We are a public transport authority's number-plate works, and our transfer robots need an air-driven end tool that clamps sheet blanks against the stops of our stations. We buy by open tender, for robots of several ages.

1. Pressing: the station's stop is the fixed side. The sheet face lies 175 to 180 mm in front of the tool's mounting face. We need 60 N on it at 0.5 MPa, and at least 5 mm clear before closing. Narrow sheets may meet the tool up to 30 mm to one side of its middle.
2. Pulling: at the drying racks the tool comes up under a hanger, catches its downward tongue (40 x 12 mm in section, below shoulders 75 mm wide), draws it back at least 10 mm with 60 N and carries it. Hanger and load weigh 0.6 kg.
3. Nominal stroke 15 mm, at about 500 mm/s. The robots have no flow controls.
4. Air: 0.5 MPa, at times 0.7 MPa, from a 5/2 valve through two 6 mm tubes. Some robots feed a second tool from the same two lines.
5. Mounting: a flat bar 16 mm high with two M6 screws on its centre line. Their spacing varies from 60 to 105 mm between robots.
6. Two M5 threads on top, 75 mm apart and close to the working end, for our sensor feet.
7. At most 200 mm wide and 50 mm high, air lines aside, and at most 0.7 kg with them.
8. Indoor use in oil mist and aluminium dust. No paint that could flake onto coated sheet.
9. Wearing parts must be trade items. Our fitters must be able to change the air drive with hand tools while the tool stays on the robot.
10. About 100 tools a year, at no more than 250 euros each.

---

**What the jaw has to survive**

The station supplies the fixed side, so I need one moving jaw. It pushes with its front face and pulls with an opening that takes the tongue. The straight push is easy. The hard cases are 0.6 kg hanging on the jaw at full stroke, and a sheet that meets the face 30 mm off the middle.

Thrust sets the bore. A 12 mm piston gives 113 mm² x 0.5 MPa = 57 N, which is short before any friction. A 16 mm piston gives 201 x 0.5 = 100 N out and, less its 5 mm rod, 91 N back. At 0.7 MPa these become 141 N and 127 N, and I size the structure for those.

The cheapest layout screws the jaw straight onto the piston rod. The jaw could then turn, and an off-centre push of 60 N x 30 mm = 1800 N·mm would bend the M5 thread. At its 4 mm core that is about 280 MPa, against roughly 205 MPa for annealed 304 stainless. So the jaw gets its own guides, and the rod is left to push and pull.

**Getting 170 mm out from the robot**

I could put cylinder and guides at the mounting face and reach forward with long rods. With two 6 mm rods about 169 mm free, 3 N on each gives FL³/3EI, or about 0.4 mm of sag, and a push 30 mm off the middle at 0.7 MPa would swing the jaw by about 1.3 degrees. Instead I carry the guides forward on a fixed frame, with the front of its crossbar 125 mm from the mounting face. The jaw's face is then 44 mm ahead of the crossbar when retracted and 59 mm when extended.

That frame could be milled in one piece. The billet, 125 x 172 x 28 mm, weighs 1.6 kg, and most of it would become chips. At 100 a year and 250 euros I prefer a bent strip closed by a small milled crossbar. No casting or mould would pay back at that number.

The strip is 5052-H32 aluminium, 6 x 28 mm, laser cut and bent twice to 9 mm inside radius. Two slots, 32 x 6.6 mm and 84 mm apart, accept M6 screws from 59 to 109 mm apart. The worst bending comes with the screws at 60 mm and the push 30 mm off centre. One leg then takes 141 x 113 / 166 = 96 N, 53 mm outboard, and the slotted strip has a section modulus of 128 mm³, so it sees 40 MPa. Beside the tab welds, softened 5052 can yield at 65 MPa. A 4 mm strip would see 88 MPa, which is too much there.

The crossbar is 6061-T6, 160 x 28 x 15 mm, milled and anodised. As a beam with 141 N in the middle it sees about 20 MPa at the pocket that holds the cylinder. The pocket leaves a 4 mm wall. With the 4 mm nut in front, that uses the whole 8 mm of the M10 x 1 nose. The pocket's floor lies 0.15 mm under the flat on the cylinder's head, so the ports stay facing up while the nut is tightened.

**Keeping the crossbar level**

Holes in a bent leg need generous clearance, so the frame holes are 5.8 mm for M5 screws 15 mm apart. By themselves they would let the crossbar pitch about 3 degrees either way, which is more than 2 mm at the jaw. A 1.5 mm tray under the cylinder cures this. The crossbar is screwed down flat on it before the legs are tightened. The tray is laser cut from 5052, with three edges turned up. Two tabs of the frame pass through it and are TIG welded from below. Both pieces are then polished, so there is no paint.

**Guides and a loose joint**

Each guide is a stock 6 mm hardened shaft in two PTFE-lined bushes, pressed flush into the crossbar from both faces. Diametral play is about 0.02 mm. The tightest bush can still pinch the thickest shaft by 0.006 mm, so a shaft that drags is swapped for a thinner one. The shafts stand 62 mm apart, just inside the two M5 threads for the sensor feet. These threads are 7 mm deep, which leaves 1.7 mm of wall beside the bushes; at 10 mm deep they would leave 0.4 mm. The hanging load, taken at the face, bends each shaft with 3 N x 59 mm, or 8 MPa. An off-centre push at 0.7 MPa gives 141 x 30 / 2 = 2100 N·mm per shaft, or about 100 MPa, and the jaw swings about 0.3 degrees. Shafts of 4 mm would stand their 340 MPa, but the jaw would swing about 1.4 degrees.

Two shafts and a piston rod that are all rigidly tied to one jaw would fight each other. I therefore lock a standard T-slot nut on the rod and let it float in a T-slot in the jaw, with 0.5 mm each way across the rod and 0.2 mm along it. The cost is 0.2 mm of lost travel.

The jaw is a 6061-T6 block, 77 x 30 x 15 mm, with a 53 x 15 mm opening. Only 1.5 mm of wall parts the opening from the shafts, so their set screws press behind it, where the block is solid. The bar in front of the opening is 5 mm thick. Treated as simply supported, it sees 141 x 53 / 4 / 62.5 = 30 MPa. The tongue has 3 mm of play in the opening, which leaves 11.8 mm of useful draw.

**Air**

At 0.5 MPa the piston can put 100 N x 0.015 m = 1.5 J into a stroke, while I estimate that its bumpers take about 0.09 J. The robots cannot throttle the air, so each port elbow has a fixed 0.8 mm orifice, meant to hold the stroke to about 500 mm/s. Small M5 elbows take 4 mm tube. A reducer and a 6 mm tee on each line connect to the robot, and the tee's spare port feeds a second tool or takes a plug. The tubes must stay clear of the sliding block. They hang free, and the tees have eyes for M3 screws. Nothing in the model ties the tubes back yet, so a clip must be added.

**Assembly and service**

The tray is welded to the frame first. The bushes go into the crossbar, then the cylinder, its nose nut, the locknut and the T-nut. The block is lowered over the T-nut, and the shafts are pushed in from behind and held by set screws. This unit then goes into the frame. Tray screws come first, leg screws second, air fittings last.

To change a cylinder, the fitter pulls the tubes, unscrews the elbows, loosens two set screws, slides the shafts back, lifts the block off and removes three nuts. The cylinder must move back 28 mm before its rod clears the wall. There are 53 mm free behind it, so the frame stays on the robot.

**Check against the brief**

- Pressing force: met on the middle, with 100 N for the 60 N asked at 0.5 MPa, before seal friction. With the sheet 30 mm off it, not shown: the bushes span 15 mm, so together they bear 2 x 30 / 15 = 4 times the sheet's force. At a friction of 0.1 that leaves 100 / 1.4 = 71 N, again before seal friction. If they bear at their middles, 9 mm apart, it is 100 / 1.67 = 60 N, which seal friction takes below the need. They must be set further apart, and the force then tested.
- Sheet position: met. The face travels from 169 to 183.8 mm, which leaves 6 mm clear at the nearest stop, for the 5 mm asked.
- Sheets 30 mm off the middle: met for a single push, with 40 MPa in the frame against the 65 MPa at which it can yield beside its tab welds. Fatigue there is not shown, and must be worked out for a number of strokes that the works has yet to give. The welded frame and wear are still to be tested. Missed for the cylinder's own bush: the jaw, tilted by 0.3 degrees, presses on one edge of the T-nut, and this and the friction there can still put more on the bush than the 7 N or so that I allow. A coupling with a friction below 7 / 141 = 0.05 has to be worked out, and a test has to show that the bush then bears less than 7 N. Until then, routine work should meet the face near its middle. This coupling, the bushes set further apart and the wear strips named below are not in the model that follows, and all three hold up its release.
- Pulling: met, 91 N before friction for 60 N, over 11.8 mm for 10 mm.
- Carrying 0.6 kg: met for strength, with 8 MPa in the shafts, where even soft 420 steel stands about 345 MPa.
- Stroke of 15 mm: met, as the brief names the nominal stroke, and the cylinder makes it. The coupling's play leaves the block 15 - 0.2 = 14.8 mm, of which the farthest sheet needs 180 - 169 = 11 mm and the draw 3 + 10 = 13 mm.
- Speed: to be tested. With the hanger on, ½ x 0.71 kg x (0.5 m/s)² = 0.089 J, which leaves almost nothing under the bumpers' limit, so the wear strips must not make the jaw heavier. The cylinder's maker has to confirm that limit; if it is lower, outside stops must take the blow.
- Air supply: met for the cylinder, rated for 0.7 MPa, and the fittings, rated for 1 MPa. The tube must be ordered for 0.7 MPa too. An unused tee port must be plugged.
- Mounting: met for 60 to 105 mm, but the 16 mm bar clears the tray's end lip by only 0.5 mm, and the play of the screws in the slots can take 0.3 mm of that. Play in the bar's own holes can take the rest, so the end lip must become 1 mm lower. The slots do not locate the tool sideways, so it has to be set on each robot.
- Sensor threads: met, 75 mm apart and 7 mm deep in the top of the crossbar. The rear tube passes close to one of them, so a wide foot needs it led aside.
- Size: met, 182 mm wide of 200 over the screw heads and 43 mm high of 50.
- Mass: by estimate 0.65 kg with air lines. That is only 7% under the limit, so the first tool must be weighed before release, with the changes named here.
- Environment: no paint, so met. The NBR seals and polyurethane tubes stand oil mist. Life in dust is to be tested.
- Cylinder change on the robot: met. A replacement must share the 20 mm head, its flats, the M10 x 1 nose and the M5 rod with its reach of 28 mm.
- Wearing parts as trade items: met for cylinder, shafts and bushes, missed for the block, whose face and T-slot also wear. Bought wear strips must cover the face and line the T-slot, and the block must lose the face strip's thickness, as the 6 mm of clearance can spare only 1 mm. This thins the bar in front of the opening and the 2.3 mm wall in front of the T-nut, so the strength of both must be checked.
- Price: not costed, so quotes for 100 a year have to be held against the 250 euros. The bent frame, stock shafts and bushes, and the bought cylinder serve it.

Nothing locks the jaw. If the air fails, only friction holds it, and a clamped sheet can come loose. Whether that is allowed is still to be asked of the works; if not, the ports need piloted check valves.

design.py (build123d, millimetres) builds the pieces and their assembly, and ends with product, the parts list, where each made piece names the folder of its shop programs. Its other words: bodies: what moves as one, the first standing still; joins: how the copies of a body hold; joints: a tree, each at 0 in the pose drawn; stops: copies that meet at the end of a range; order: each copy with the way it comes from, and how far; show: about six seconds of the product at work; stands: false if it is held, hung or bolted down; mounted: what a wall, door or bench holds; part_of: the larger machine; carries: the load of its use; yearly: how many are made in a year; spec: the ratings, loads, sizes and flows of such a product; drives: what moves each axis; tools: tool points with their payload. Part 1 of 2:

FILE: design.py
"""Pneumatic sheet clamp gripper: a pen cylinder in a U-frame drives a guided, slotted block 15 mm."""

import math
from typing import NamedTuple

from build123d import *


# Threads, ISO 261 coarse
PITCH = {4: 0.7, 5: 0.8}
CAP_HEAD = (8.5, 4)  # ISO 4762 M5: diameter and key
DRILL_POINT = 140
LEAD_IN = 0.3
EDGE_BREAK = 0.3

# Crossbar
BAR_LENGTH = 160
BAR_LEAD_IN = 1  # under both ends: it parts the legs of a U that came out narrow
BAR_THICK = 15
FRAME_HEIGHT = 28
AXIS_BELOW_TOP = 13
AXIS_ABOVE_BOTTOM = FRAME_HEIGHT - AXIS_BELOW_TOP
POCKET_WIDTH = 21
POCKET_WALL = 4
POCKET_FLOOR = 9.3  # below the axis: it clocks the cylinder by the lower flat of its cover
POCKET_RADIUS = 3.5
NOSE_HOLE = 10.2  # pilot for the M10 x 1 nose; the coupling takes up its play
TOP_HOLE_SPACING = 75
TOP_THREAD = 5
TOP_THREAD_DEPTH = 7  # leaves 1.7 of wall to the seats of the guide bushes
END_THREAD_DEPTH = 14

# U-frame
FRAME_LENGTH = 125
STRIP = 6
FRAME_PLAY = 0.2  # between the legs and the crossbar, until the screws close it
FRAME_SPAN = BAR_LENGTH + FRAME_PLAY
FRAME_BEND_RADIUS = 9  # 1.5 thicknesses, so that the strip does not crack
FRAME_SCREW = 5
FRAME_SCREW_LENGTH = 16
FRAME_SCREW_SPACING = 15
FRAME_HOLE = 5.8  # ISO 273 coarse, as it lies across a bend; the tray locates the crossbar
MOUNT_SLOT_SPACING = 84
MOUNT_SLOT_LENGTH = 32
MOUNT_SLOT_WIDTH = 6.6  # ISO 273 clearance for the M6 screws of the host
TAB_WIDTH = 10  # two tabs under the base locate the tray and are welded to it
TAB_SPACING = 44
TAB_CHAMFER = 1

# Tray: the crossbar sits on its floor, and the side lips butt on the crossbar and on the base of the U
SHEET = 1.5
TRAY_NARROW = 56
TRAY_WIDE = 75
TRAY_TAPER = math.degrees(math.atan((TRAY_WIDE - TRAY_NARROW) / 2 / FRAME_LENGTH))
TRAY_BEND_RADIUS = 1.5
LIP_HEIGHT = 7
LIP_FROM = BAR_THICK / math.cos(math.radians(TRAY_TAPER))
LIP_TO = FRAME_LENGTH - STRIP
LIP_CORNER = 1
TRAY_CORNER = 2
RELIEF_WIDTH = 1.5
RELIEF_DEPTH = 4
TRAY_SCREW = 5  # two, from below into the crossbar
TRAY_SCREW_LENGTH = 10
TRAY_THREAD_DEPTH = 10
TRAY_HOLE = 5.5  # ISO 273 medium
TRAY_SCREW_SPACING = 36
BUTTON_HEAD = (9.5, 2.75, 3)  # ISO 7380 M5: diameter, height and key
TAB_PLAY = 0.2
WINDOW_FROM = FRAME_LENGTH - STRIP - TAB_PLAY  # the windows for the tabs run right through the bend of the end lip
WINDOW_HEIGHT = 4

# Slotted block
BLOCK_LENGTH = 77
BLOCK_WIDTH = 30
BLOCK_THICK = 15
BLOCK_CORNER = 0.5
BLOCK_GAP = 14
SLOT_LENGTH = 53
SLOT_WIDTH = 15
SLOT_RADIUS = 5
SLOT_WALL = 10
SET_SCREW = 4
SET_SCREW_LENGTH = 5
SET_SCREW_KEY = 2
SET_SCREW_X = 5  # behind the opening, where the block is solid beside the guides
SET_THREAD_DEPTH = 7

# Floating coupling: a T-nut, locked on the piston rod, lies in a T-slot that is open to the block's underside.
# It passes the thrust, and leaves side loads and moments to the guides
T_NUT_HEAD = (10, 4)  # DIN 508 M5: square and thickness
T_NUT_NECK = (5.6, 4)  # width and height
COUPLING_FLOAT = 0.5  # each way across the rod
COUPLING_PLAY = 0.2  # along the rod, so that the block can tilt; the block lags the rod by as much
LOCKNUT_GAP = 0.5  # to the block
NECK_SLOT_WIDTH = T_NUT_NECK[0] + 2 * COUPLING_FLOAT
HEAD_SLOT_LENGTH = T_NUT_HEAD[0] + 2 * COUPLING_FLOAT  # between its round ends
HEAD_SLOT_WIDTH = T_NUT_HEAD[1] + COUPLING_PLAY
HEAD_SLOT_X = LOCKNUT_GAP - T_NUT_NECK[1] - HEAD_SLOT_WIDTH / 2
T_SLOT_DEPTH = (BLOCK_THICK + HEAD_SLOT_LENGTH) / 2

# Guides: stock shafts, each in two ISO 3547 wrapped bushes that lie flush with the faces of the crossbar
GUIDE_SPACING = 62
GUIDE_D = 5.99  # 6 g6
GUIDE_LENGTH = 75
GUIDE_CHAMFER = 0.4
GUIDE_SEAT = 6  # H7
GUIDE_SEAT_DEPTH = 21
BUSH_SEAT = 8  # H7, for the ISO 3547 bush 6 x 8 x 6
BUSH_LENGTH = 6
BUSH_WALL = 0.995  # 0.98 to 1.005 as sold: the rod has 0.02 of play, 0.07 at most, and 0.006 of pinch at worst
REAM_STOCK = 0.2
REAM_RUN_OUT = 0.6

# Pen cylinder 16 x 15, bought as a unit; lengths count from its mounting shoulder toward the tail
BORE = 16
STROKE = 15
CYLINDER_LENGTH = 62
BARREL_D = 17.6
COVER_D = 20
COVER_FLATS = 18.3
COVER_CHAMFER = 0.5
COVER_BEVEL = 1  # toward the barrel
FRONT_COVER_LENGTH = 12.5
REAR_COVER_LENGTH = 9.5
FRONT_PORT_X = 8
REAR_PORT_X = 57
PORT_THREAD = 5  # M5 x 0.8
PORT_DEPTH = 4.5
AIR_WAY = 2
NOSE_D = 10  # M10 x 1
NOSE_PITCH = 1
NOSE_LENGTH = 8
NOSE_NUT_FLATS = 14
NUT_THICK = 4
NUT_BEVEL = 25  # degrees
LOCKNUT_FLATS = 8
ROD_D = 5
ROD_OUT = 28
ROD_THREAD_LENGTH = 15  # M5 x 0.8
ROD_FLATS = 4.4
ROD_FLATS_LENGTH = 3
ROD_STUD = 4  # M4 in the piston
ROD_PLAY = 0.04
ROD_BUSH_D = 7
ROD_BUSH_LENGTH = 8
ROD_SEAL_D = 9
ROD_SEAL_X = 1.5
COVER_BORE = 7
SPIGOT_LENGTH = 6
ROLL_AT = 1.5
ROLL_WIDTH = 1.6
ROLL_DEPTH = 0.4
GASKET_AT = 4.2
GASKET_CORD = 1
PISTON_D = 15.7
PISTON_LENGTH = 11
PISTON_GROOVE_D = 11.5
PISTON_LAND = 1.5
CUP_WIDTH = 2.5
CUP_GROOVE = 3
CUP_SQUEEZE = 0.15  # of each lip
BUMPER_D = 13
BUMPER_BORE = 8
BUMPER_THICK = 1
BUMPER_RELIEF = (1.5, 0.5)  # width and depth of the air groove
BARREL_LENGTH = CYLINDER_LENGTH - FRONT_COVER_LENGTH - REAR_COVER_LENGTH
PISTON_X = FRONT_COVER_LENGTH + SPIGOT_LENGTH + BUMPER_THICK + STROKE
CUP_X = (PISTON_LAND, PISTON_LENGTH - PISTON_LAND - CUP_GROOVE)


class Socket(NamedTuple):
    """A push-in socket; lengths count inward from the face of its release collar."""

    tube: float
    body: float
    collar: tuple  # across its two axes
    lip: float  # thickness of the collar's flange
    ring: float  # diameter of the guide ring's flange
    face: float  # where the body begins
    room: float  # between tube and seal bore
    depth: float  # of the tube stop


# Push-in fittings for ISO 14743 tubes
SMALL_TUBE = (4, 2.5)
LARGE_TUBE = (6, 4)
ELBOW_SOCKET = Socket(4, 8.6, (9, 8), 1.2, 8, 2.6, 1.1, 13.5)
OVAL_6 = Socket(6, 12.6, (14, 12), 1.8, 11.8, 3.8, 1.5, 15.5)
OVAL_4 = Socket(4, 10.4, (12.5, 10), 1.8, 9.8, 3.8, 1.5, 14)
ROUND_6 = Socket(6, 12.6, (12, 12), 1.6, 12, 3.6, 1.5, 15)
ROUND_4 = Socket(4, 10.4, (10.5, 10.5), 1.6, 10, 3.6, 1.5, 14)
RELEASE_TRAVEL = 0.7
COLLAR_ROUND = 0.4
GATE_PIT = (0.8, 0.3, 5.3)  # in the large oval collars: diameter, depth and distance from the axis
MOUTH_BAND = (2, 0.3)  # the tapered rim of tees and reducers: length, and what the radius loses
TUBE_PLAY = 0.1
RING_SEAT = 3.2
RING_STEP = 0.5
SEAL_GAP = 0.2
SEAL_SQUEEZE = 0.24  # of the cord
GROOVE_WIDTH = 1.4  # cords
LOCK_STRIP = 0.2
LOCK_CONE = 0.9
LOCK_BITE = 0.04
LOCK_TEETH = 8

ELBOW_HEIGHT = 10.5
ELBOW_REACH = 17
ELBOW_BARREL = 10
ELBOW_NECK = 6.8
ELBOW_SKIRT = (8, 3)  # diameter and height
ELBOW_RIB = (1.2, 4.1)  # width, and reach from the two axes
ORIFICE = (0.8, 1)  # diameter and length: it holds the stroke to about 500 mm/s both ways
STUD_FLATS = 8
STUD_HEX = 4.5
STUD_THREAD_LENGTH = 3.5
STUD_GASKET = (7.6, 0.5)  # diameter and thickness when tightened
STUD_GASKET_SQUEEZE = 0.1
SWIVEL = (4.6, 3.8)  # diameter and height
SWIVEL_BARB = (5.2, 0.8, 1.6)  # diameter, from and to
SWIVEL_RING = (0.8, 2.7)  # cord and height
STUD_TOP = STUD_GASKET[1] + STUD_HEX

TEE_ARM = 20
TEE_BARREL = 13.5
TEE_CONE = 1.5
TEE_NECK = 8.6
EYE_D = 6.2
EYE_HOLE = 3.2
EYE_LENGTH = 13
EYE_AT = (9, 8.5)
EYE_WEB = 2

# Reducers: length, and (distance from the large mouth, diameter) along the body
PLAIN_REDUCER = (35, [(14.5, ROUND_6.body), (16, 8.8), (20.5, 8.8), (24, ROUND_4.body)])
WAISTED_REDUCER = (35, [(14, OVAL_6.body), (15.5, 8.8), (18.5, 8.8), (19.5, 6.6), (20, 6.6), (22.5, OVAL_4.body)])

# Heights over the floor
TRAY_Z = BUTTON_HEAD[1]
FRAME_Z = TRAY_Z + SHEET
AXIS_Z = FRAME_Z + AXIS_ABOVE_BOTTOM
MIDDLE_Z = FRAME_Z + FRAME_HEIGHT / 2
PORT_Z = AXIS_Z + COVER_FLATS / 2
TAB_HEIGHT = SHEET + BUTTON_HEAD[1]  # room for a fillet weld, and no more than the tray screws take


def aimed(point, heading, rise=0, roll=0):
    """A place whose x axis has this heading and rise, rolled about that axis."""
    return Pos(point) * Rot(0, 0, heading) * Rot(0, -rise, 0) * Rot(roll, 0, 0)


# Where the fittings and tubes lie
ABOUT_TURN = Rot(0, 0, 180)
FRONT_ELBOW = aimed((POCKET_WALL + FRONT_PORT_X, 0, PORT_Z), 222)
REAR_ELBOW = aimed((POCKET_WALL + REAR_PORT_X, 0, PORT_Z), 220)
LYING_TEE = aimed((148, 37.5, 13.5), -52, -7, 13)
STANDING_TEE = aimed((172.5, 22.5, 22), -61, 0, 87)
TEE_COLLAR_TURNS = (0, 0, 0, 0, 60, 0)
PLAIN_REDUCER_AT = aimed((170, 7, 8), 115, 3)
WAISTED_REDUCER_AT = aimed((198, -29, 19), 111, 20)
REAR_WAY = [(39, -17, 39), (28, -22, 38), (15, -26, 37), (5, -29, 36), (-3, -33, 34), (-9, -41, 27), (-10, -52, 17), (-8, -64, 7), (-3, -77, 2), (5, -89, 2), (24, -115, 2)]
REAR_LOOP = [(55, -138, 2), (92, -143, 2), (128, -129, 2)]
REAR_TAIL = [(155, -108, 2), (176, -83, 2), (187, -57, 2), (188, -39, 4)]
FRONT_WAY = [(-7, -18, 39), (-12, -27, 37), (-16, -38, 33), (-19, -54, 22), (-18, -66, 14), (-15, -78, 7), (-7, -93, 2), (12, -116, 2)]
FRONT_LOOP = [(48, -151, 2), (100, -174, 2), (152, -167, 2), (189, -139, 2)]
FRONT_TAIL = [(206, -106, 2), (212, -80, 2)]


def tap_drill(d):
    return round(d - PITCH[d], 2)


def drill_tip(d):
    """Height of a drill's point."""
    return d / 2 / math.tan(math.radians(DRILL_POINT / 2))


def core_depth(d, depth):
    """How deep the tap drill's full diameter goes under a blind thread."""
    return depth + 3 * PITCH[d]


def half_section(points):
    """The outline (x, radius) of a piece that is round about x."""
    with BuildSketch() as section:
        with BuildLine():
            Polyline(*points, close=True)
        make_face()
    return section.sketch


def stepped_hole(d, depth, core, core_end):
    """What drill, countersink and tap or reamer take out, from the origin down."""
    with BuildPart() as hole:
        with BuildSketch(Plane.XZ):
            with BuildLine():
                Polyline((0, 0), (d / 2 + LEAD_IN, 0), (d / 2, -LEAD_IN), (d / 2, -depth), (core / 2, -depth),
                         (core / 2, -core_end), (0, -core_end - drill_tip(core)), close=True)
            make_face()
        revolve(axis=Axis.Z)
    return hole.part


def tapped_hole(d, depth):
    return stepped_hole(d, depth, tap_drill(d), core_depth(d, depth))


def lead_in(d):
    """The chamfer at the mouth of a hole, from the origin down."""
    with BuildPart() as cone:
        Cone(d / 2, d / 2 + LEAD_IN, LEAD_IN, align=(Align.CENTER, Align.CENTER, Align.MAX))
    return cone.part


def on_face(point, normal):
    return Plane(origin=point, z_dir=normal).location


def pair(spacing):
    return (-spacing / 2, spacing / 2)


def make_crossbar():
    """Origin: on the cylinder's axis, in the front face."""
    middle = AXIS_BELOW_TOP - FRAME_HEIGHT / 2
    with BuildPart() as bar:
        with BuildSketch(Plane.YZ):
            with Locations((0, middle)):
                Rectangle(BAR_LENGTH, FRAME_HEIGHT)
        extrude(amount=BAR_THICK)
        # Pocket for the cylinder's head, open to the top and the rear
        with BuildSketch(Plane.YZ.offset(POCKET_WALL)):
            with Locations((0, -POCKET_FLOOR)):
                RectangleRounded(POCKET_WIDTH, FRAME_HEIGHT, POCKET_RADIUS, align=(Align.CENTER, Align.MIN))
        extrude(amount=BAR_THICK, mode=Mode.SUBTRACT)
        # Broken edges round both faces and the pocket, where hands and tubes touch
        front, *_, rear = bar.faces().filter_by(Plane.YZ).sort_by(Axis.X)
        rim = bar.faces().sort_by(Axis.Z)[-1].edges().filter_by_position(Axis.Y, -POCKET_WIDTH, POCKET_WIDTH)
        chamfer({*front.edges(), *rear.edges(), *rim}, EDGE_BREAK)
        # Lead-ins for the legs of the U-frame
        with BuildSketch(Plane.YZ):
            with Locations(*[(y, -AXIS_ABOVE_BOTTOM) for y in pair(BAR_LENGTH)]):
                RegularPolygon(BAR_LEAD_IN, 4)
        extrude(amount=BAR_THICK, mode=Mode.SUBTRACT)
        # Nose pilot, and the seats of the guide bushes, reamed through
        with BuildSketch(Plane.YZ):
            Circle(NOSE_HOLE / 2)
            with GridLocations(GUIDE_SPACING, 0, 2, 1):
                Circle(BUSH_SEAT / 2)
        extrude(amount=BAR_THICK, mode=Mode.SUBTRACT)
        with Locations(on_face((0, 0, 0), (-1, 0, 0)), on_face((POCKET_WALL, 0, 0), (1, 0, 0))):
            add(lead_in(NOSE_HOLE), mode=Mode.SUBTRACT)
        with Locations(*[on_face((x, y, 0), (way, 0, 0)) for x, way in ((0, -1), (BAR_THICK, 1)) for y in pair(GUIDE_SPACING)]):
            add(lead_in(BUSH_SEAT), mode=Mode.SUBTRACT)
        # Two free threads in the top
        with Locations(*[(BAR_THICK / 2, y, AXIS_BELOW_TOP) for y in pair(TOP_HOLE_SPACING)]):
            add(tapped_hole(TOP_THREAD, TOP_THREAD_DEPTH), mode=Mode.SUBTRACT)
        # Threads for the tray
        with Locations(*[on_face((BAR_THICK / 2, y, -AXIS_ABOVE_BOTTOM), (0, 0, -1)) for y in pair(TRAY_SCREW_SPACING)]):
            add(tapped_hole(TRAY_SCREW, TRAY_THREAD_DEPTH), mode=Mode.SUBTRACT)
        # Threads for the legs of the U-frame
        with Locations(*[on_face((BAR_THICK / 2, y, middle + z), (0, y, 0)) for y in pair(BAR_LENGTH) for z in pair(FRAME_SCREW_SPACING)]):
            add(tapped_hole(FRAME_SCREW, END_THREAD_DEPTH), mode=Mode.SUBTRACT)
    return bar.part


def tab_outlines():
    """Both tabs, as they hang from the strip: its middle line is the x axis."""
    with BuildSketch() as tabs:
        with Locations(*[(x, -FRAME_HEIGHT / 2) for x in pair(TAB_SPACING)]):
            Rectangle(TAB_WIDTH, TAB_HEIGHT, align=(Align.CENTER, Align.MAX))
        chamfer(tabs.vertices().group_by(Axis.Y)[0], TAB_CHAMFER)
    return tabs.sketch


def make_u_frame():
    """Origin: the middle of the mounting face; the legs point to -x."""
    with BuildPart() as frame:
        with BuildSketch() as plan:
            Rectangle(FRAME_LENGTH, FRAME_SPAN + 2 * STRIP, align=(Align.MAX, Align.CENTER))
            with Locations((-STRIP, 0)):
                Rectangle(FRAME_LENGTH, FRAME_SPAN, align=(Align.MAX, Align.CENTER), mode=Mode.SUBTRACT)
            fillet(plan.vertices().group_by(Axis.X)[1], FRAME_BEND_RADIUS)
            fillet(plan.vertices().group_by(Axis.X)[-1], FRAME_BEND_RADIUS + STRIP)
        extrude(amount=FRAME_HEIGHT / 2, both=True)
        # Mounting slots
        with BuildSketch(Plane.YZ):
            with GridLocations(MOUNT_SLOT_SPACING, 0, 2, 1):
                SlotOverall(MOUNT_SLOT_LENGTH, MOUNT_SLOT_WIDTH)
        extrude(amount=-STRIP, mode=Mode.SUBTRACT)
        # Screw holes through both legs
        with BuildSketch(Plane.XZ):
            with Locations(*[(BAR_THICK / 2 - FRAME_LENGTH, z) for z in pair(FRAME_SCREW_SPACING)]):
                Circle(FRAME_HOLE / 2)
        extrude(amount=FRAME_SPAN, both=True, mode=Mode.SUBTRACT)
        # Tabs for the tray
        extrude(Plane.YZ * tab_outlines(), amount=STRIP, dir=(-1, 0, 0))
    return frame.part


def lip_section():
    """A turned-up edge of the tray: its outer face at x = 0, the tray's underside at y = 0."""
    outer = TRAY_BEND_RADIUS + SHEET
    with BuildSketch() as lip:
        with BuildLine():
            RadiusArc((-outer, 0), (0, outer), -outer)
            Polyline((0, outer), (0, LIP_HEIGHT), (-SHEET, LIP_HEIGHT), (-SHEET, outer))
            RadiusArc((-SHEET, outer), (-outer, SHEET), TRAY_BEND_RADIUS)
            Line((-outer, SHEET), (-outer, 0))
        make_face()
    return lip.sketch


TRAY_EDGE = Pos(0, TRAY_NARROW / 2) * Rot(0, 0, TRAY_TAPER)  # x runs along the far edge, y outward


def tray_floor():
    """What stays flat of the tray, with the bend reliefs."""
    outer = TRAY_BEND_RADIUS + SHEET
    with BuildSketch() as floor:
        with BuildLine():
            Polyline((0, 0), (FRAME_LENGTH, 0), (FRAME_LENGTH, TRAY_WIDE / 2), (0, TRAY_NARROW / 2), close=True)
        make_face()
        fillet(floor.vertices().group_by(Axis.X)[0].sort_by(Axis.Y)[-1], TRAY_CORNER)
        with Locations(TRAY_EDGE * Pos((LIP_FROM + LIP_TO) / 2, 0)):
            Rectangle(LIP_TO - LIP_FROM, 2 * outer, mode=Mode.SUBTRACT)
            with GridLocations(LIP_TO - LIP_FROM + RELIEF_WIDTH, 0, 2, 1):
                SlotOverall(2 * RELIEF_DEPTH, RELIEF_WIDTH, rotation=90, mode=Mode.SUBTRACT)
        mirror(about=Plane.XZ)
    return floor.sketch


def make_tray():
    """Origin: the middle of the narrow end, on the underside."""
    outer = TRAY_BEND_RADIUS + SHEET
    with BuildPart() as tray:
        extrude(tray_floor(), amount=SHEET, dir=(0, 0, 1))
        # Side lips
        side = extrude(TRAY_EDGE * Plane.YZ.offset(LIP_FROM).location * lip_section(), amount=LIP_TO - LIP_FROM,
                       dir=Plane(TRAY_EDGE).x_dir, mode=Mode.PRIVATE)
        add(side)
        mirror(side, about=Plane.XZ)
        # End lip, outside the base of the U
        extrude(Pos(FRAME_LENGTH + outer, -TRAY_WIDE / 2) * Plane.XZ.location * lip_section(), amount=TRAY_WIDE, dir=(0, 1, 0))
        fillet(tray.edges().group_by(Axis.Z)[-1].filter_by(lambda edge: edge.length < 2 * SHEET), LIP_CORNER)
        # Holes for the tray screws and windows for the tabs of the U-frame
        with BuildSketch():
            with Locations(*[(BAR_THICK / 2, y) for y in pair(TRAY_SCREW_SPACING)]):
                Circle(TRAY_HOLE / 2)
            with Locations(*[(WINDOW_FROM, y) for y in pair(TAB_SPACING)]):
                Rectangle(FRAME_LENGTH + outer - WINDOW_FROM, TAB_WIDTH + TAB_PLAY, align=(Align.MIN, Align.CENTER))
        extrude(amount=WINDOW_HEIGHT, mode=Mode.SUBTRACT)
    return tray.part


def make_slotted_block():
    """Origin: on the piston rod's axis, in the rear face."""
    with BuildPart() as block:
        with BuildSketch():
            RectangleRounded(BLOCK_WIDTH, BLOCK_LENGTH, BLOCK_CORNER, align=(Align.MAX, Align.CENTER))
            with Locations((-SLOT_WALL - SLOT_WIDTH / 2, 0)):
                RectangleRounded(SLOT_WIDTH, SLOT_LENGTH, SLOT_RADIUS, mode=Mode.SUBTRACT)
        extrude(amount=BLOCK_THICK / 2, both=True)
        # T-slot of the coupling
        with BuildSketch(Plane.XY.offset(-BLOCK_THICK / 2)):
            Rectangle(SLOT_WALL, NECK_SLOT_WIDTH, align=(Align.MAX, Align.CENTER))
            with Locations((HEAD_SLOT_X, 0)):
                SlotCenterToCenter(HEAD_SLOT_LENGTH, HEAD_SLOT_WIDTH, rotation=90)
        extrude(amount=T_SLOT_DEPTH, mode=Mode.SUBTRACT)
        chamfer(block.edges().group_by(Axis.Z)[0] + block.edges().group_by(Axis.Z)[-1], EDGE_BREAK)
        # Reamed seats of the guide rods
        with Locations(*[on_face((0, y, 0), (1, 0, 0)) for y in pair(GUIDE_SPACING)]):
            add(stepped_hole(GUIDE_SEAT, GUIDE_SEAT_DEPTH, GUIDE_SEAT - REAM_STOCK, GUIDE_SEAT_DEPTH + REAM_RUN_OUT), mode=Mode.SUBTRACT)
        # Set screw threads, through to the seats
        with Locations(*[on_face((-SET_SCREW_X, y, 0), (0, y, 0)) for y in pair(BLOCK_LENGTH)]):
            add(stepped_hole(SET_SCREW, SET_THREAD_DEPTH, tap_drill(SET_SCREW), SET_THREAD_DEPTH + LEAD_IN), mode=Mode.SUBTRACT)
    return block.part


def make_guide_rod():
    """Origin: the end that sits in the block."""
    with BuildPart() as rod:
        with BuildSketch(Plane.YZ):
            Circle(GUIDE_D / 2)
        extrude(amount=GUIDE_LENGTH)
        chamfer(rod.edges().filter_by(GeomType.CIRCLE), GUIDE_CHAMFER)
    return rod.part


def sleeve(outside, inside, length):
    with BuildPart() as piece:
        with BuildSketch(Plane.YZ):
            Circle(outside / 2)
            Circle(inside / 2, mode=Mode.SUBTRACT)
        extrude(amount=length)
    return piece.part


def o_ring(middle_d, cord, x=0):
    with BuildPart() as ring:
        with BuildSketch():
            with Locations((x, middle_d / 2)):
                Circle(cord / 2)
        revolve(axis=Axis.X)
    return ring.part


def u_cup(outside, inside):
    """A lip seal between these diameters, its heel at x = 0 and its lips toward +x."""
    low, high = inside / 2, outside / 2
    third = (high - low) / 3
    with BuildPart() as cup:
        revolve(half_section([(0, low), (CUP_WIDTH / 2, low), (CUP_WIDTH, low - CUP_SQUEEZE), (CUP_WIDTH, low + third / 2),
                              (CUP_WIDTH / 2, low + third), (CUP_WIDTH / 2, high - third), (CUP_WIDTH, high - third / 2),
                              (CUP_WIDTH, high + CUP_SQUEEZE), (CUP_WIDTH / 2, high), (0, high)]), Axis.X)
    return cup.part


def hex_nut(flats, bore, thick):
    """Along x, with the corners of both faces bevelled."""
    face, beyond = 0.95 * flats / 2, 1.2 * flats / 2
    bevel = (beyond - face) * math.tan(math.radians(NUT_BEVEL))
    with BuildPart() as nut:
        with BuildSketch(Plane.YZ):
            RegularPolygon(flats / 2, 6, major_radius=False)
        extrude(amount=thick)
        revolve(half_section([(0, bore / 2), (0, face), (bevel, beyond), (thick - bevel, beyond), (thick, face), (thick, bore / 2)]), Axis.X, mode=Mode.INTERSECT)
    return nut.part


def make_frame_screw():
    """ISO 4762; the origin is under the head."""
    d, length, (head, key) = FRAME_SCREW, FRAME_SCREW_LENGTH, CAP_HEAD
    with BuildPart() as screw:
        Cylinder(head / 2, d, align=(Align.CENTER, Align.CENTER, Align.MIN))
        chamfer(screw.faces().sort_by(Axis.Z)[-1].edges(), PITCH[d] / 2)
        Cylinder(d / 2, length, align=(Align.CENTER, Align.CENTER, Align.MAX))
        chamfer(screw.faces().sort_by(Axis.Z)[0].edges(), 0.7 * PITCH[d])
        with BuildSketch(Plane.XY.offset(d)):
            RegularPolygon(key / 2, 6, major_radius=False)
        extrude(amount=-0.55 * d, mode=Mode.SUBTRACT)
    return screw.part


def make_tray_screw():
    """ISO 7380; the origin is under the head."""
    (head, height, key), r, tip = BUTTON_HEAD, TRAY_SCREW / 2, 0.7 * PITCH[TRAY_SCREW]
    with BuildPart() as screw:
        with BuildSketch(Plane.XZ):
            with BuildLine():
                Polyline((2 * key / 3, height), (0, height), (0, -TRAY_SCREW_LENGTH), (r - tip, -TRAY_SCREW_LENGTH), (r, tip - TRAY_SCREW_LENGTH),
                         (r, 0), (head / 2, 0), (head / 2, 0.15 * height))
                RadiusArc((head / 2, 0.15 * height), (2 * key / 3, height), -TRAY_SCREW)
            make_face()
        revolve(axis=Axis.Z)
        with BuildSketch(Plane.XY.offset(height)):
            RegularPolygon(key / 2, 6, major_radius=False)
        extrude(amount=-0.6 * height, mode=Mode.SUBTRACT)
    return screw.part


def make_set_screw():
    """ISO 4026; the origin is in its top face."""
    with BuildPart() as screw:
        Cylinder(SET_SCREW / 2, SET_SCREW_LENGTH, align=(Align.CENTER, Align.CENTER, Align.MAX))
        chamfer(screw.faces().sort_by(Axis.Z)[0].edges(), 0.7 * PITCH[SET_SCREW])
        with BuildSketch():
            RegularPolygon(SET_SCREW_KEY / 2, 6, major_radius=False)
        extrude(amount=-0.6 * SET_SCREW, mode=Mode.SUBTRACT)
    return screw.part


def make_guide_bush():
    """As pressed in. It is sold 0.04 over its seat, which squeezes it to size; the bore is the seat less two walls."""
    with BuildPart() as bush:
        add(sleeve(BUSH_SEAT, BUSH_SEAT - 2 * BUSH_WALL, BUSH_LENGTH))
        chamfer(bush.edges().filter_by(GeomType.CIRCLE).group_by(SortBy.RADIUS)[-1], LEAD_IN)
    return bush.part


def make_nose_nut():
    return hex_nut(NOSE_NUT_FLATS, NOSE_D, NUT_THICK)


def make_rod_locknut():
    return hex_nut(LOCKNUT_FLATS, ROD_D, NUT_THICK)


def make_coupling_nut():
    """DIN 508; the origin is in the face that the locknut bears on."""
    (square, head), (width, neck) = T_NUT_HEAD, T_NUT_NECK
    with BuildPart() as nut:
        Box(neck, width, square, align=(Align.MAX, Align.CENTER, Align.CENTER))
        with Locations((-neck, 0, 0)):
            Box(head, square, square, align=(Align.MAX, Align.CENTER, Align.CENTER))
        chamfer(nut.faces().sort_by(Axis.X)[0].edges(), LEAD_IN)
        with Locations(Plane.YZ):
            Hole(ROD_D / 2)
    return nut.part


def rolled_bead(r, at):
    """The dip where the barrel is rolled into a cover."""
    return [(at - ROLL_WIDTH / 2, r), (at, r - ROLL_DEPTH), (at + ROLL_WIDTH / 2, r)]


def cylinder_cover(length, port_x):
    """A cover with its flats, port and spigot: the outer face at x = 0, the spigot toward +x."""
    r, spigot, groove = COVER_D / 2, BORE / 2, BORE / 2 - GASKET_CORD * (1 - SEAL_SQUEEZE)
    near, far = (length + GASKET_AT + x for x in pair(GROOVE_WIDTH * GASKET_CORD))
    with BuildPart() as cover:
        revolve(half_section([(0, 0), (0, r - COVER_CHAMFER), (COVER_CHAMFER, r), (length - COVER_BEVEL, r), (length, r - COVER_BEVEL),
                              (length, spigot), *rolled_bead(spigot, length + ROLL_AT), (near, spigot), (near, groove), (far, groove), (far, spigot),
                              (length + SPIGOT_LENGTH, spigot), (length + SPIGOT_LENGTH, 0)]), Axis.X)
        Box(CYLINDER_LENGTH, 2 * COVER_D, COVER_FLATS, mode=Mode.INTERSECT)
        with Locations((port_x, 0, COVER_FLATS / 2)):
            CounterBoreHole(AIR_WAY / 2, PORT_THREAD / 2, PORT_DEPTH, COVER_FLATS / 2)
    return cover.part


def make_front_cover():
    passage, end = ROD_D / 2 + LEAD_IN, FRONT_COVER_LENGTH + SPIGOT_LENGTH
    bush_end, seal_end = ROD_BUSH_LENGTH - NOSE_LENGTH, ROD_SEAL_X + CUP_GROOVE
    with BuildPart() as cover:
        add(cylinder_cover(FRONT_COVER_LENGTH, FRONT_PORT_X))
        # Threaded nose
        with BuildSketch(Plane.YZ):
            Circle(NOSE_D / 2)
        extrude(amount=-NOSE_LENGTH)
        chamfer(cover.faces().sort_by(Axis.X)[0].edges(), COVER_CHAMFER)
        # Bush seat, seal groove and the air way round the rod
        revolve(half_section([(-NOSE_LENGTH, 0), (-NOSE_LENGTH, ROD_BUSH_D / 2), (bush_end, ROD_BUSH_D / 2), (bush_end, passage), (ROD_SEAL_X, passage),
                              (ROD_SEAL_X, ROD_SEAL_D / 2), (seal_end, ROD_SEAL_D / 2), (seal_end, COVER_BORE / 2), (end, COVER_BORE / 2), (end, 0)]),
                Axis.X, mode=Mode.SUBTRACT)
    return cover.part


def make_rear_cover():
    port_x = CYLINDER_LENGTH - REAR_PORT_X
    with BuildPart() as cover:
        add(cylinder_cover(REAR_COVER_LENGTH, port_x))
        # Air way from the port to the piston
        with BuildSketch(Plane.YZ.offset(port_x - AIR_WAY)):
            Circle(COVER_BORE / 2)
        extrude(amount=REAR_COVER_LENGTH + SPIGOT_LENGTH, mode=Mode.SUBTRACT)
    return cover.part


def make_barrel():
    outside, inside = ([(0, r), *rolled_bead(r, ROLL_AT), *rolled_bead(r, BARREL_LENGTH - ROLL_AT), (BARREL_LENGTH, r)] for r in (BARREL_D / 2, BORE / 2))
    with BuildPart() as barrel:
        revolve(half_section(outside + inside[::-1]), Axis.X)
    return barrel.part


def make_barrel_gasket():
    return o_ring(BORE - GASKET_CORD * (1 - SEAL_SQUEEZE), GASKET_CORD)


def make_rod_bush():
    return sleeve(ROD_BUSH_D, ROD_D + ROD_PLAY, ROD_BUSH_LENGTH)


def make_rod_seal():
    return u_cup(ROD_SEAL_D, ROD_D)


def make_piston_rod():
    """Origin: its tip."""
    r, shoulder = ROD_D / 2, ROD_OUT + PISTON_X
    with BuildPart() as rod:
        revolve(half_section([(0, 0), (0, r - COVER_CHAMFER), (COVER_CHAMFER, r), (shoulder, r), (shoulder, ROD_STUD / 2),
                              (shoulder + PISTON_LENGTH, ROD_STUD / 2), (shoulder + PISTON_LENGTH, 0)]), Axis.X)
        # Spanner flats
        with Locations(*[(ROD_THREAD_LENGTH + ROD_FLATS_LENGTH, y, 0) for y in pair(ROD_FLATS + ROD_D)]):
            Box(ROD_FLATS_LENGTH, ROD_D, ROD_D, mode=Mode.SUBTRACT)
    return rod.part


def make_piston():
    with BuildPart() as piston:
        add(sleeve(PISTON_D, ROD_STUD, PISTON_LENGTH))
        with Locations(*[(x, 0, 0) for x in CUP_X]):
            add(sleeve(BORE, PISTON_GROOVE_D, CUP_GROOVE), mode=Mode.SUBTRACT)
    return piston.part


def make_piston_seal():
    return u_cup(BORE, PISTON_GROOVE_D)


def make_bumper():
    width, depth = BUMPER_RELIEF
    with BuildPart() as bumper:
        add(sleeve(BUMPER_D, BUMPER_BORE, BUMPER_THICK))
        # Grooves that let the air at the whole piston when it starts
        with Locations((BUMPER_THICK, 0, 0)):
            Box(2 * depth, width, BORE, mode=Mode.SUBTRACT)
    return bumper.part


# The parts of a push-in socket: its mouth at the origin, the tube leaving toward +x
def seal_cord(s):
    return s.room / (1 - SEAL_SQUEEZE)


def seal_stop(s):
    return s.face + RING_SEAT + LOCK_STRIP + LOCK_CONE + SEAL_GAP + seal_cord(s)


def socket_bore(s):
    """What a fitting's body gives up to the socket."""
    r, ring_end = s.tube / 2, s.face + RING_SEAT + LOCK_STRIP
    seat, seal, stop = r + s.room + RING_STEP, r + s.room, r + TUBE_PLAY / 2
    with BuildPart() as bore:
        revolve(half_section([(0, 0), (0, seat), (-ring_end, seat), (-ring_end, seal), (-seal_stop(s), seal),
                              (-seal_stop(s), stop), (-s.depth, stop), (-s.depth, 0)]), Axis.X)
    return bore.part


def mouth_band(s):
    """The rim of a body: (distance from the mouth, radius)."""
    length, drop = MOUTH_BAND
    return [(s.face, s.body / 2 - drop), (s.face + length, s.body / 2)]


def make_collar(s):
    r, end, catch = s.tube / 2, s.face + RING_SEAT, s.face + RING_SEAT / 2
    with BuildPart() as collar:
        with BuildSketch(Plane.YZ):
            Ellipse(s.collar[0] / 2, s.collar[1] / 2)
        extrude(amount=-s.lip)
        fillet(collar.faces().sort_by(Axis.X)[-1].edges(), COLLAR_ROUND)
        if s == OVAL_6:
            with Locations(on_face((0, GATE_PIT[2], 0), (1, 0, 0))):
                Hole(GATE_PIT[0] / 2, GATE_PIT[1])
        # Sleeve with the barb that keeps it in the guide ring
        revolve(half_section([(-s.lip, 0), (-s.lip, r + s.room / 2), (-catch, r + s.room / 2), (-catch, r + 0.7 * s.room),
                              (-end, r + 0.3 * s.room), (-end, 0)]), Axis.X)
        with BuildSketch(Plane.YZ):
            Circle(r + TUBE_PLAY / 2)
        extrude(amount=-end, mode=Mode.SUBTRACT)
    return collar.part


def make_guide_ring(s):
    r, top, end, catch = s.tube / 2, s.lip + RELEASE_TRAVEL, s.face + RING_SEAT, s.face + RING_SEAT / 2
    neck, seat = r + s.room / 2 + TUBE_PLAY / 2, r + s.room + RING_STEP
    with BuildPart() as ring:
        revolve(half_section([(-top, neck), (-top, s.ring / 2), (-s.face, s.ring / 2), (-s.face, seat), (-end, seat),
                              (-end, r + s.room), (-catch, r + s.room), (-catch, neck)]), Axis.X)
    return ring.part


def make_lock_ring(s):
    r, top = s.tube / 2, s.face + RING_SEAT
    rim, root, edge = r + s.room + RING_STEP, r + 0.8 * s.room, r - LOCK_BITE
    with BuildPart() as ring:
        revolve(half_section([(-top, rim), (-top - LOCK_STRIP, rim), (-top - LOCK_STRIP, root), (-top - LOCK_CONE - LOCK_STRIP, edge),
                              (-top - LOCK_CONE, edge), (-top, root)]), Axis.X)
        # Slits between the teeth
        with BuildSketch(Plane.YZ):
            with PolarLocations(r, LOCK_TEETH):
                Rectangle(1.4 * s.room, 2 * LOCK_STRIP)
        extrude(amount=-s.depth, mode=Mode.SUBTRACT)
    return ring.part


def make_tube_seal(s):
    return o_ring(s.tube + s.room, seal_cord(s), seal_cord(s) / 2 - seal_stop(s))


def reducer_mouths(shape):
    return [Pos(), Pos(-shape[0], 0, 0) * ABOUT_TURN]


ELBOW_MOUTH = Pos(ELBOW_REACH, 0, ELBOW_HEIGHT)
TEE_MOUTHS = [Rot(0, 0, angle) * Pos(TEE_ARM, 0, 0) for angle in (0, 90, -90)]
UPRIGHT = Rot(0, -90, 0)  # turns x to z


def make_elbow_body():
    """Origin: on the face of the port."""
    s, neck, (skirt, skirt_height), (width, reach) = ELBOW_SOCKET, ELBOW_NECK / 2, ELBOW_SKIRT, ELBOW_RIB
    swivel, barb = SWIVEL[0] / 2 + TUBE_PLAY / 2, SWIVEL_BARB[0] / 2 + TUBE_PLAY / 2
    with BuildPart() as body:
        with BuildSketch(Plane.XZ):
            with BuildLine():
                Polyline((0, ELBOW_HEIGHT + skirt / 2 - LEAD_IN), (0, STUD_TOP), (skirt / 2, STUD_TOP), (skirt / 2, STUD_TOP + skirt_height),
                         (skirt / 2 - LEAD_IN, STUD_TOP + skirt_height + LEAD_IN), (skirt / 2 - LEAD_IN, ELBOW_HEIGHT))
                RadiusArc((skirt / 2 - LEAD_IN, ELBOW_HEIGHT), (0, ELBOW_HEIGHT + skirt / 2 - LEAD_IN), LEAD_IN - skirt / 2)
            make_face()
        revolve(axis=Axis.Z)
        revolve(ELBOW_MOUTH * half_section([(-s.face, 0), (-s.face, s.body / 2), (-ELBOW_BARREL, s.body / 2), (-ELBOW_BARREL - LEAD_IN, neck),
                                            (-ELBOW_REACH, neck), (-ELBOW_REACH, 0)]), Axis((0, 0, ELBOW_HEIGHT), (1, 0, 0)))
        # Rib along the neck and down the back
        with BuildSketch(Plane.XZ) as rib:
            with Locations((-reach, STUD_TOP)):
                Rectangle(reach + ELBOW_REACH - ELBOW_BARREL, ELBOW_HEIGHT + reach - STUD_TOP, align=(Align.MIN, Align.MIN))
            fillet(rib.vertices().group_by(Axis.X)[0].sort_by(Axis.Y)[-1], reach)
            with Locations((0, ELBOW_HEIGHT)):
                Rectangle(ELBOW_REACH, ELBOW_HEIGHT, align=(Align.MIN, Align.MAX), mode=Mode.SUBTRACT)
        extrude(amount=width / 2, both=True)
        # Socket, swivel bore and air way
        add(ELBOW_MOUTH * socket_bore(s), mode=Mode.SUBTRACT)
        revolve(Pos(0, 0, STUD_TOP) * UPRIGHT * half_section([
            (0, 0), (0, swivel), (SWIVEL_BARB[1], swivel), (SWIVEL_BARB[1], barb), (SWIVEL_BARB[2], barb), (SWIVEL_BARB[2], swivel),
            (SWIVEL[1], swivel), (SWIVEL[1], SMALL_TUBE[1] / 2), (ELBOW_HEIGHT - STUD_TOP + SMALL_TUBE[1] / 2, SMALL_TUBE[1] / 2),
            (ELBOW_HEIGHT - STUD_TOP + SMALL_TUBE[1] / 2, 0)]), Axis.Z, mode=Mode.SUBTRACT)
        with BuildSketch(Plane.YZ):
            with Locations((0, ELBOW_HEIGHT)):
                Circle(AIR_WAY / 2)
        extrude(amount=ELBOW_REACH, mode=Mode.SUBTRACT)
    return body.part


def make_elbow_stud():
    """Along x, from the face of the port."""
    thread, swivel, (cord, ring_at) = PORT_THREAD / 2, SWIVEL[0] / 2, SWIVEL_RING
    groove = swivel + TUBE_PLAY / 2 - cord * (1 - SEAL_SQUEEZE)
    near, far = (STUD_TOP + ring_at + x for x in pair(GROOVE_WIDTH * cord))
    with BuildPart() as stud:
        revolve(half_section([(-STUD_THREAD_LENGTH, AIR_WAY / 2), (-STUD_THREAD_LENGTH, thread - COVER_CHAMFER), (COVER_CHAMFER - STUD_THREAD_LENGTH, thread),
                              (STUD_TOP, thread), (STUD_TOP, swivel), (STUD_TOP + SWIVEL_BARB[1], swivel), (STUD_TOP + SWIVEL_BARB[1], SWIVEL_BARB[0] / 2),
                              (STUD_TOP + SWIVEL_BARB[2], swivel), (near, swivel), (near, groove), (far, groove), (far, swivel),
                              (STUD_TOP + SWIVEL[1], swivel), (STUD_TOP + SWIVEL[1], AIR_WAY / 2)]), Axis.X)
        with Locations((STUD_GASKET[1], 0, 0)):
            add(hex_nut(STUD_FLATS, AIR_WAY, STUD_HEX))
        # Fixed orifice
        with Locations((-STUD_THREAD_LENGTH, 0, 0)):
            add(sleeve(AIR_WAY, *ORIFICE))
    return stud.part


def make_elbow_gasket():
    return sleeve(STUD_GASKET[0], PORT_THREAD, STUD_GASKET[1] + STUD_GASKET_SQUEEZE)


def make_swivel_ring():
    cord, ring_at = SWIVEL_RING
    return o_ring(SWIVEL[0] + TUBE_PLAY - cord * (1 - SEAL_SQUEEZE), cord, STUD_TOP + ring_at)


def make_tee_body():
    """Origin: where the axes cross; the branch points to +x."""
    s, neck, way = OVAL_6, TEE_NECK / 2, LARGE_TUBE[1] / 2
    arm = [(TEE_ARM - x, r) for x, r in [(s.face, 0), *mouth_band(s), (TEE_BARREL, s.body / 2), (TEE_BARREL + TEE_CONE, neck)]]
    with BuildPart() as tee:
        revolve(Rot(0, 0, 90) * half_section(arm + [(-x, r) for x, r in arm[::-1]]), Axis.Y)
        revolve(half_section(arm + [(0, neck - LEAD_IN), (0, 0)]), Axis.X)
        # Fixing eyes on their web
        Box(EYE_AT[0], 2 * EYE_AT[1], EYE_WEB, align=(Align.MIN, Align.CENTER, Align.CENTER))
        with Locations(*[(EYE_AT[0], y, 0) for y in pair(2 * EYE_AT[1])]):
            Cylinder(EYE_D / 2, EYE_LENGTH)
            Hole(EYE_HOLE / 2)
        # Sockets and air ways
        with Locations(*TEE_MOUTHS):
            add(socket_bore(s), mode=Mode.SUBTRACT)
        Cylinder(way, 2 * TEE_ARM, rotation=(90, 0, 0), mode=Mode.SUBTRACT)
        with BuildSketch(Plane.YZ):
            Circle(way - TUBE_PLAY)
        extrude(amount=TEE_ARM, mode=Mode.SUBTRACT)
    return tee.part


def make_reducer_body(shape, large, small):
    """Origin: the large mouth."""
    length, steps = shape
    way = SMALL_TUBE[1] / 2
    with BuildPart() as reducer:
        revolve(half_section([(-large.face, way), *[(-x, r) for x, r in mouth_band(large)], *[(-x, d / 2) for x, d in steps],
                              *[(x - length, r) for x, r in mouth_band(small)[::-1]], (small.face - length, way)]), Axis.X)
        for mouth, s in zip(reducer_mouths(shape), (large, small)):
            add(mouth * socket_bore(s), mode=Mode.SUBTRACT)
    return reducer.part


def two_arcs(p, p_way, q, q_way):
    """Two arcs that lead smoothly from p to q, with these directions at the ends."""
    chord, turn = q - p, 2 * (1 - p_way.dot(q_way))
    along = chord.dot(p_way + q_way)
    reach = chord.length**2 / (along + math.sqrt(along**2 + turn * chord.length**2))
    joint = (p + q + (p_way - q_way) * reach) / 2
    return [Edge.make_tangent_arc(p, p_way, joint), Edge.make_tangent_arc(joint, q - q_way * reach - joint, q)]


def tube_path(start, way, end):
    """From the stop of one socket, through these points, to the stop of another; each end is (mouth, socket)."""
    (a, a_socket), (b, b_socket) = ((Plane(mouth), s) for mouth, s in (start, end))
    points = [a.origin, *map(Vector, way), b.origin]
    ways = [a.x_dir]
    for before, here, after in zip(points, points[1:], points[2:]):
        direction = (here - before) / (here - before).length ** 2 + (after - here) / (after - here).length ** 2
        on_floor = here.Z == SMALL_TUBE[0] / 2
        ways.append(Vector(direction.X, direction.Y, 0 if on_floor else direction.Z).normalized())
    ways.append(-b.x_dir)
    arcs = [arc for span in zip(points, ways, points[1:], ways[1:]) for arc in two_arcs(*span)]
    return Wire([Edge.make_line(a.origin - a.x_dir * a_socket.depth, a.origin), *arcs, Edge.make_line(b.origin, b.origin - b.x_dir * b_socket.depth)])


def make_tube(size, start, way, end):
    path = tube_path(start, way, end)
    with BuildPart() as tube:
        with BuildSketch(Plane(origin=path @ 0, z_dir=path % 0)):
            Circle(size[0] / 2)
            Circle(size[1] / 2, mode=Mode.SUBTRACT)
        sweep(path=path)
    return tube.part


ELBOWS = [FRONT_ELBOW, REAR_ELBOW]
TEES = [LYING_TEE, STANDING_TEE]
ELBOW_MOUTHS = [elbow * ELBOW_MOUTH for elbow in ELBOWS]
ALL_TEE_MOUTHS = [tee * mouth for tee in TEES for mouth in TEE_MOUTHS]
PLAIN_6, PLAIN_4 = (PLAIN_REDUCER_AT * mouth for mouth in reducer_mouths(PLAIN_REDUCER))
WAISTED_6, WAISTED_4 = (WAISTED_REDUCER_AT * mouth for mouth in reducer_mouths(WAISTED_REDUCER))


def make_front_tube():
    return make_tube(SMALL_TUBE, (ELBOW_MOUTHS[0], ELBOW_SOCKET), FRONT_WAY + FRONT_LOOP + FRONT_TAIL, (WAISTED_4, OVAL_4))


def make_rear_tube():
    return make_tube(SMALL_TUBE, (ELBOW_MOUTHS[1], ELBOW_SOCKET), REAR_WAY + REAR_LOOP + REAR_TAIL, (PLAIN_4, ROUND_4))


def make_front_link_tube():
    return make_tube(LARGE_TUBE, (WAISTED_6, OVAL_6), [], (STANDING_TEE * TEE_MOUTHS[0], OVAL_6))


def make_rear_link_tube():
    return make_tube(LARGE_TUBE, (PLAIN_6, ROUND_6), [], (LYING_TEE * TEE_MOUTHS[0], OVAL_6))

if __name__ == "__main__":
    from_below = Rot(180, 0, 0)
    cylinder = Pos(POCKET_WALL, 0, AXIS_Z)
    piston = cylinder * Pos(PISTON_X, 0, 0)
    ports = [Pos(elbow.position) * UPRIGHT for elbow in ELBOWS]
    coupling = Pos(LOCKNUT_GAP - BLOCK_GAP, 0, AXIS_Z)
    set_screw_y = (GUIDE_SPACING + GUIDE_D) / 2 + SET_SCREW_LENGTH
    gasket_x = (FRONT_COVER_LENGTH + GASKET_AT, CYLINDER_LENGTH - REAR_COVER_LENGTH - GASKET_AT)

    frame_screw, set_screw = make_frame_screw(), make_set_screw()
    guide_rod, guide_bush = make_guide_rod(), make_guide_bush()

    assembly = Compound(children=[
        Pos(0, 0, AXIS_Z) * make_crossbar(),  # Crossbar-1
        Pos(FRAME_LENGTH, 0, MIDDLE_Z) * make_u_frame(),  # U-frame-1
        Pos(0, 0, TRAY_Z) * make_tray(),  # Tray-1
        Pos(-BLOCK_GAP, 0, AXIS_Z) * make_slotted_block(),  # Slotted block-1
        *[Pos(-BLOCK_GAP - GUIDE_SEAT_DEPTH, y, AXIS_Z) * guide_rod for y in pair(GUIDE_SPACING)],  # Guide rod
        *[Pos(x, y, AXIS_Z) * guide_bush for x in (BAR_THICK - BUSH_LENGTH, 0) for y in pair(GUIDE_SPACING)],  # Guide bush
        *[on_face((BAR_THICK / 2, y, MIDDLE_Z + z), (0, y, 0)) * frame_screw for y in pair(FRAME_SPAN + 2 * STRIP) for z in pair(FRAME_SCREW_SPACING)],  # Frame screw
        *[Pos(BAR_THICK / 2, y, TRAY_Z) * from_below * make_tray_screw() for y in pair(TRAY_SCREW_SPACING)],  # Tray screw
        *[on_face((-BLOCK_GAP - SET_SCREW_X, y, AXIS_Z), (0, y, 0)) * set_screw for y in pair(2 * set_screw_y)],  # Set screw
        Pos(-NUT_THICK, 0, AXIS_Z) * make_nose_nut(),  # Nose nut-1
        coupling * make_rod_locknut(),  # Rod locknut-1
        coupling * make_coupling_nut(),  # Coupling nut-1
        cylinder * make_front_cover(),  # Front cover-1
        cylinder * Pos(FRONT_COVER_LENGTH, 0, 0) * make_barrel(),  # Barrel-1
        cylinder * Pos(CYLINDER_LENGTH, 0, 0) * ABOUT_TURN * make_rear_cover(),  # Rear cover-1
        *[cylinder * Pos(x, 0, 0) * make_barrel_gasket() for x in gasket_x],  # Barrel gasket
        cylinder * Pos(-NOSE_LENGTH, 0, 0) * make_rod_bush(),  # Rod bush-1
        cylinder * Pos(ROD_SEAL_X, 0, 0) * make_rod_seal(),  # Rod seal-1
        cylinder * Pos(-ROD_OUT, 0, 0) * make_piston_rod(),  # Piston rod-1
        piston * make_piston(),  # Piston-1
        piston * Pos(CUP_X[0] + CUP_GROOVE, 0, 0) * ABOUT_TURN * make_piston_seal(),  # Piston seal-1
        piston * Pos(CUP_X[1], 0, 0) * make_piston_seal(),  # Piston seal-2
        piston * ABOUT_TURN * make_bumper(),  # Bumper-1
        piston * Pos(PISTON_LENGTH, 0, 0) * make_bumper(),  # Bumper-2
        *[port * make_elbow_stud() for port in ports],  # Elbow stud
        *[port * Pos(-STUD_GASKET_SQUEEZE, 0, 0) * make_elbow_gasket() for port in ports],  # Elbow gasket
        *[port * make_swivel_ring() for port in ports],  # Elbow swivel ring
        *[elbow * make_elbow_body() for elbow in ELBOWS],  # Elbow body
        *[mouth * make_collar(ELBOW_SOCKET) for mouth in ELBOW_MOUTHS],  # Elbow collar
        *[mouth * make_guide_ring(ELBOW_SOCKET) for mouth in ELBOW_MOUTHS],  # Elbow guide ring
        *[mouth * make_lock_ring(ELBOW_SOCKET) for mouth in ELBOW_MOUTHS],  # Elbow lock ring
        *[mouth * make_tube_seal(ELBOW_SOCKET) for mouth in ELBOW_MOUTHS],  # Elbow seal
        *[tee * make_tee_body() for tee in TEES],  # Tee body
        *[mouth * Rot(turn, 0, 0) * make_collar(OVAL_6) for mouth, turn in zip(ALL_TEE_MOUTHS, TEE_COLLAR_TURNS)],  # Tee collar
        *[mouth * make_guide_ring(OVAL_6) for mouth in ALL_TEE_MOUTHS],  # Tee guide ring
        *[mouth * make_lock_ring(OVAL_6) for mouth in ALL_TEE_MOUTHS],  # Tee lock ring
        *[mouth * make_tube_seal(OVAL_6) for mouth in ALL_TEE_MOUTHS],  # Tee seal
        PLAIN_REDUCER_AT * make_reducer_body(PLAIN_REDUCER, ROUND_6, ROUND_4),  # Plain reducer body-1
        PLAIN_6 * make_collar(ROUND_6),  # Plain reducer large collar-1
        PLAIN_6 * make_guide_ring(ROUND_6),  # Plain reducer large guide ring-1
        PLAIN_6 * make_lock_ring(ROUND_6),  # Plain reducer large lock ring-1
        PLAIN_6 * make_tube_seal(ROUND_6),  # Plain reducer large seal-1
        PLAIN_4 * make_collar(ROUND_4),  # Plain reducer small collar-1
        PLAIN_4 * make_guide_ring(ROUND_4),  # Plain reducer small guide ring-1
        PLAIN_4 * make_lock_ring(ROUND_4),  # Plain reducer small lock ring-1
        PLAIN_4 * make_tube_seal(ROUND_4),  # Plain reducer small seal-1
        WAISTED_REDUCER_AT * make_reducer_body(WAISTED_REDUCER, OVAL_6, OVAL_4),  # Waisted reducer body-1
        WAISTED_6 * make_collar(OVAL_6),  # Waisted reducer large collar-1
        WAISTED_6 * make_guide_ring(OVAL_6),  # Waisted reducer large guide ring-1
        WAISTED_6 * make_lock_ring(OVAL_6),  # Waisted reducer large lock ring-1
        WAISTED_6 * make_tube_seal(OVAL_6),  # Waisted reducer large seal-1
        WAISTED_4 * make_collar(OVAL_4),  # Waisted reducer small collar-1
        WAISTED_4 * make_guide_ring(OVAL_4),  # Waisted reducer small guide ring-1
        WAISTED_4 * make_lock_ring(OVAL_4),  # Waisted reducer small lock ring-1
        WAISTED_4 * make_tube_seal(OVAL_4),  # Waisted reducer small seal-1
        make_front_tube(),  # Front tube-1
        make_rear_tube(),  # Rear tube-1
        make_front_link_tube(),  # Front link tube-1
        make_rear_link_tube(),  # Rear link tube-1
    ])


CYLINDER = "pneumatic pen cylinder TCP1B16-15, double acting, bore 16, stroke 15, 0.7 MPa"
ELBOW = f"push-in mini elbow M5 to 4 mm tube, with fixed orifice {ORIFICE[0]}, 1 MPa"
TEE = "push-in union tee 6 mm, 1 MPa"
PLAIN = "push-in straight union 6 to 4 mm, round collars, 1 MPa"
WAISTED = "push-in straight union 6 to 4 mm, oval collars, 1 MPa"
BLACK, LIGHT_BLUE, BLUE = "#26282a plastic", "#4aa5ee plastic", "#2f74d8 plastic"


def bought(name, material, finish, grams, **more):
    return {"bought": name, "material": material, "finish": finish, "grams": grams, **more}


def thread(male, d, pitch, start, end):
    return {"male": male, "d": d, "pitch": pitch, "from": list(start), "to": list(end)}


def port_thread(x):
    return thread(False, PORT_THREAD, PITCH[PORT_THREAD], (x, 0, COVER_FLATS / 2), (x, 0, COVER_FLATS / 2 - PORT_DEPTH))


def socket_pieces(prefix, unit, collar, ring, size):
    """The four parts of a socket; their weight goes with the tube's size."""
    return {
        f"{prefix} collar": bought(unit, "acetal (POM)", collar, round(0.06 * size, 2)),
        f"{prefix} guide ring": bought(unit, "brass C360", ring, round(0.2 * size, 2)),
        f"{prefix} lock ring": bought(unit, "stainless spring steel 301", "stainless steel", round(0.008 * size, 2)),
        f"{prefix} seal": bought(unit, "rubber NBR", "black rubber", round(0.01 * size, 2)),
    }


def tube_piece(size, grams):
    return bought(f"polyurethane air tube {size[0]} x {size[1]}, cut to length", "TPU", "black plastic", grams, tube=size[0])


def socket_copies(prefix, *numbers):
    return [f"{prefix} {part}-{n}" for n in numbers for part in ("collar", "guide ring", "lock ring", "seal")]


def elbow_copies(n):
    return [f"Elbow {part}-{n}" for part in ("stud", "gasket", "swivel ring", "body")] + socket_copies("Elbow", n)


def tee_copies(n):
    return [f"Tee body-{n}"] + socket_copies("Tee", 3 * n - 2, 3 * n - 1, 3 * n)


def reducer_copies(name):
    return [f"{name} body-1"] + socket_copies(f"{name} large", 1) + socket_copies(f"{name} small", 1)


def outward(mouth, sign=1):
    return [round(sign * v, 4) for v in Plane(mouth).x_dir]


def tee_port(tee):
    """A point in the passage behind the tee's supply socket."""
    return [round(v, 2) for v in (tee * TEE_MOUTHS[1] * Pos(-OVAL_6.depth, 0, 0)).position]


CYLINDER_CASE = ["Front cover-1", "Barrel-1", "Rear cover-1", "Barrel gasket-1", "Barrel gasket-2", "Rod bush-1", "Rod seal-1"]
CYLINDER_OUTPUT = ["Piston rod-1", "Piston-1", "Piston seal-1", "Piston seal-2", "Bumper-1", "Bumper-2"]
PISTON_AREA = math.pi / 4 * BORE**2
ANNULUS_AREA = PISTON_AREA - math.pi / 4 * ROD_D**2
WORKING_MPA, HIGHEST_MPA = 0.5, 0.7
OFF_CENTRE = 33  # work that meets the face near one end
STROKE_SECONDS, DWELL_SECONDS = 0.3, 1.2

product = {
    "name": "Pneumatic sheet clamp gripper",
    "yearly": 100,
    "pieces": {
        "Crossbar": {"folder": "crossbar", "material": "aluminium 6061-T6", "finish": "anodised aluminium"},
        "U-frame": {"folder": "u_frame", "material": "aluminium 5052-H32", "finish": "polished aluminium"},
        "Tray": {"folder": "tray", "material": "aluminium 5052-H32", "finish": "polished aluminium"},
        "Slotted block": {"folder": "slotted_block", "material": "aluminium 6061-T6", "finish": "anodised aluminium"},
        "Guide rod": bought(f"linear shaft 6 g6 x {GUIDE_LENGTH}, stainless, hardened and ground, ends chamfered", "stainless steel 420", "stainless steel", 16.5),
        "Guide bush": bought(f"ISO 3547 wrapped bush 6 x {BUSH_SEAT} x {BUSH_LENGTH}, bronze, PTFE lined", "phosphor bronze", "bronze", 1.1),
        "Frame screw": {"bought": f"ISO4762 M{FRAME_SCREW}x{FRAME_SCREW_LENGTH}", "finish": "blackened steel"},
        "Tray screw": {"bought": f"ISO7380 M{TRAY_SCREW}x{TRAY_SCREW_LENGTH}", "finish": "blackened steel"},
        "Set screw": {"bought": f"ISO4026 M{SET_SCREW}x{SET_SCREW_LENGTH}", "finish": "blackened steel"},
        "Nose nut": bought("mounting nut M10 x 1, 14 over flats", "steel", "nickel", 2.8,
                           threads=[thread(False, NOSE_D, NOSE_PITCH, (0, 0, 0), (NUT_THICK, 0, 0))]),
        "Rod locknut": bought("hexagon nut DIN 934 M5", "steel", "nickel", 1.1,
                              threads=[thread(False, ROD_D, PITCH[ROD_D], (0, 0, 0), (NUT_THICK, 0, 0))]),
        "Coupling nut": bought("T-slot nut DIN 508 M5, for a slot of 6, zinc plated", "steel", "zinc steel", 3.8,
                               threads=[thread(False, ROD_D, PITCH[ROD_D], (0, 0, 0), (-T_NUT_NECK[1] - T_NUT_HEAD[1], 0, 0))]),
        "Front cover": bought(CYLINDER, "aluminium 6061-T6", "anodised aluminium", 12,
                              threads=[thread(True, NOSE_D, NOSE_PITCH, (0, 0, 0), (-NOSE_LENGTH, 0, 0)), port_thread(FRONT_PORT_X)]),
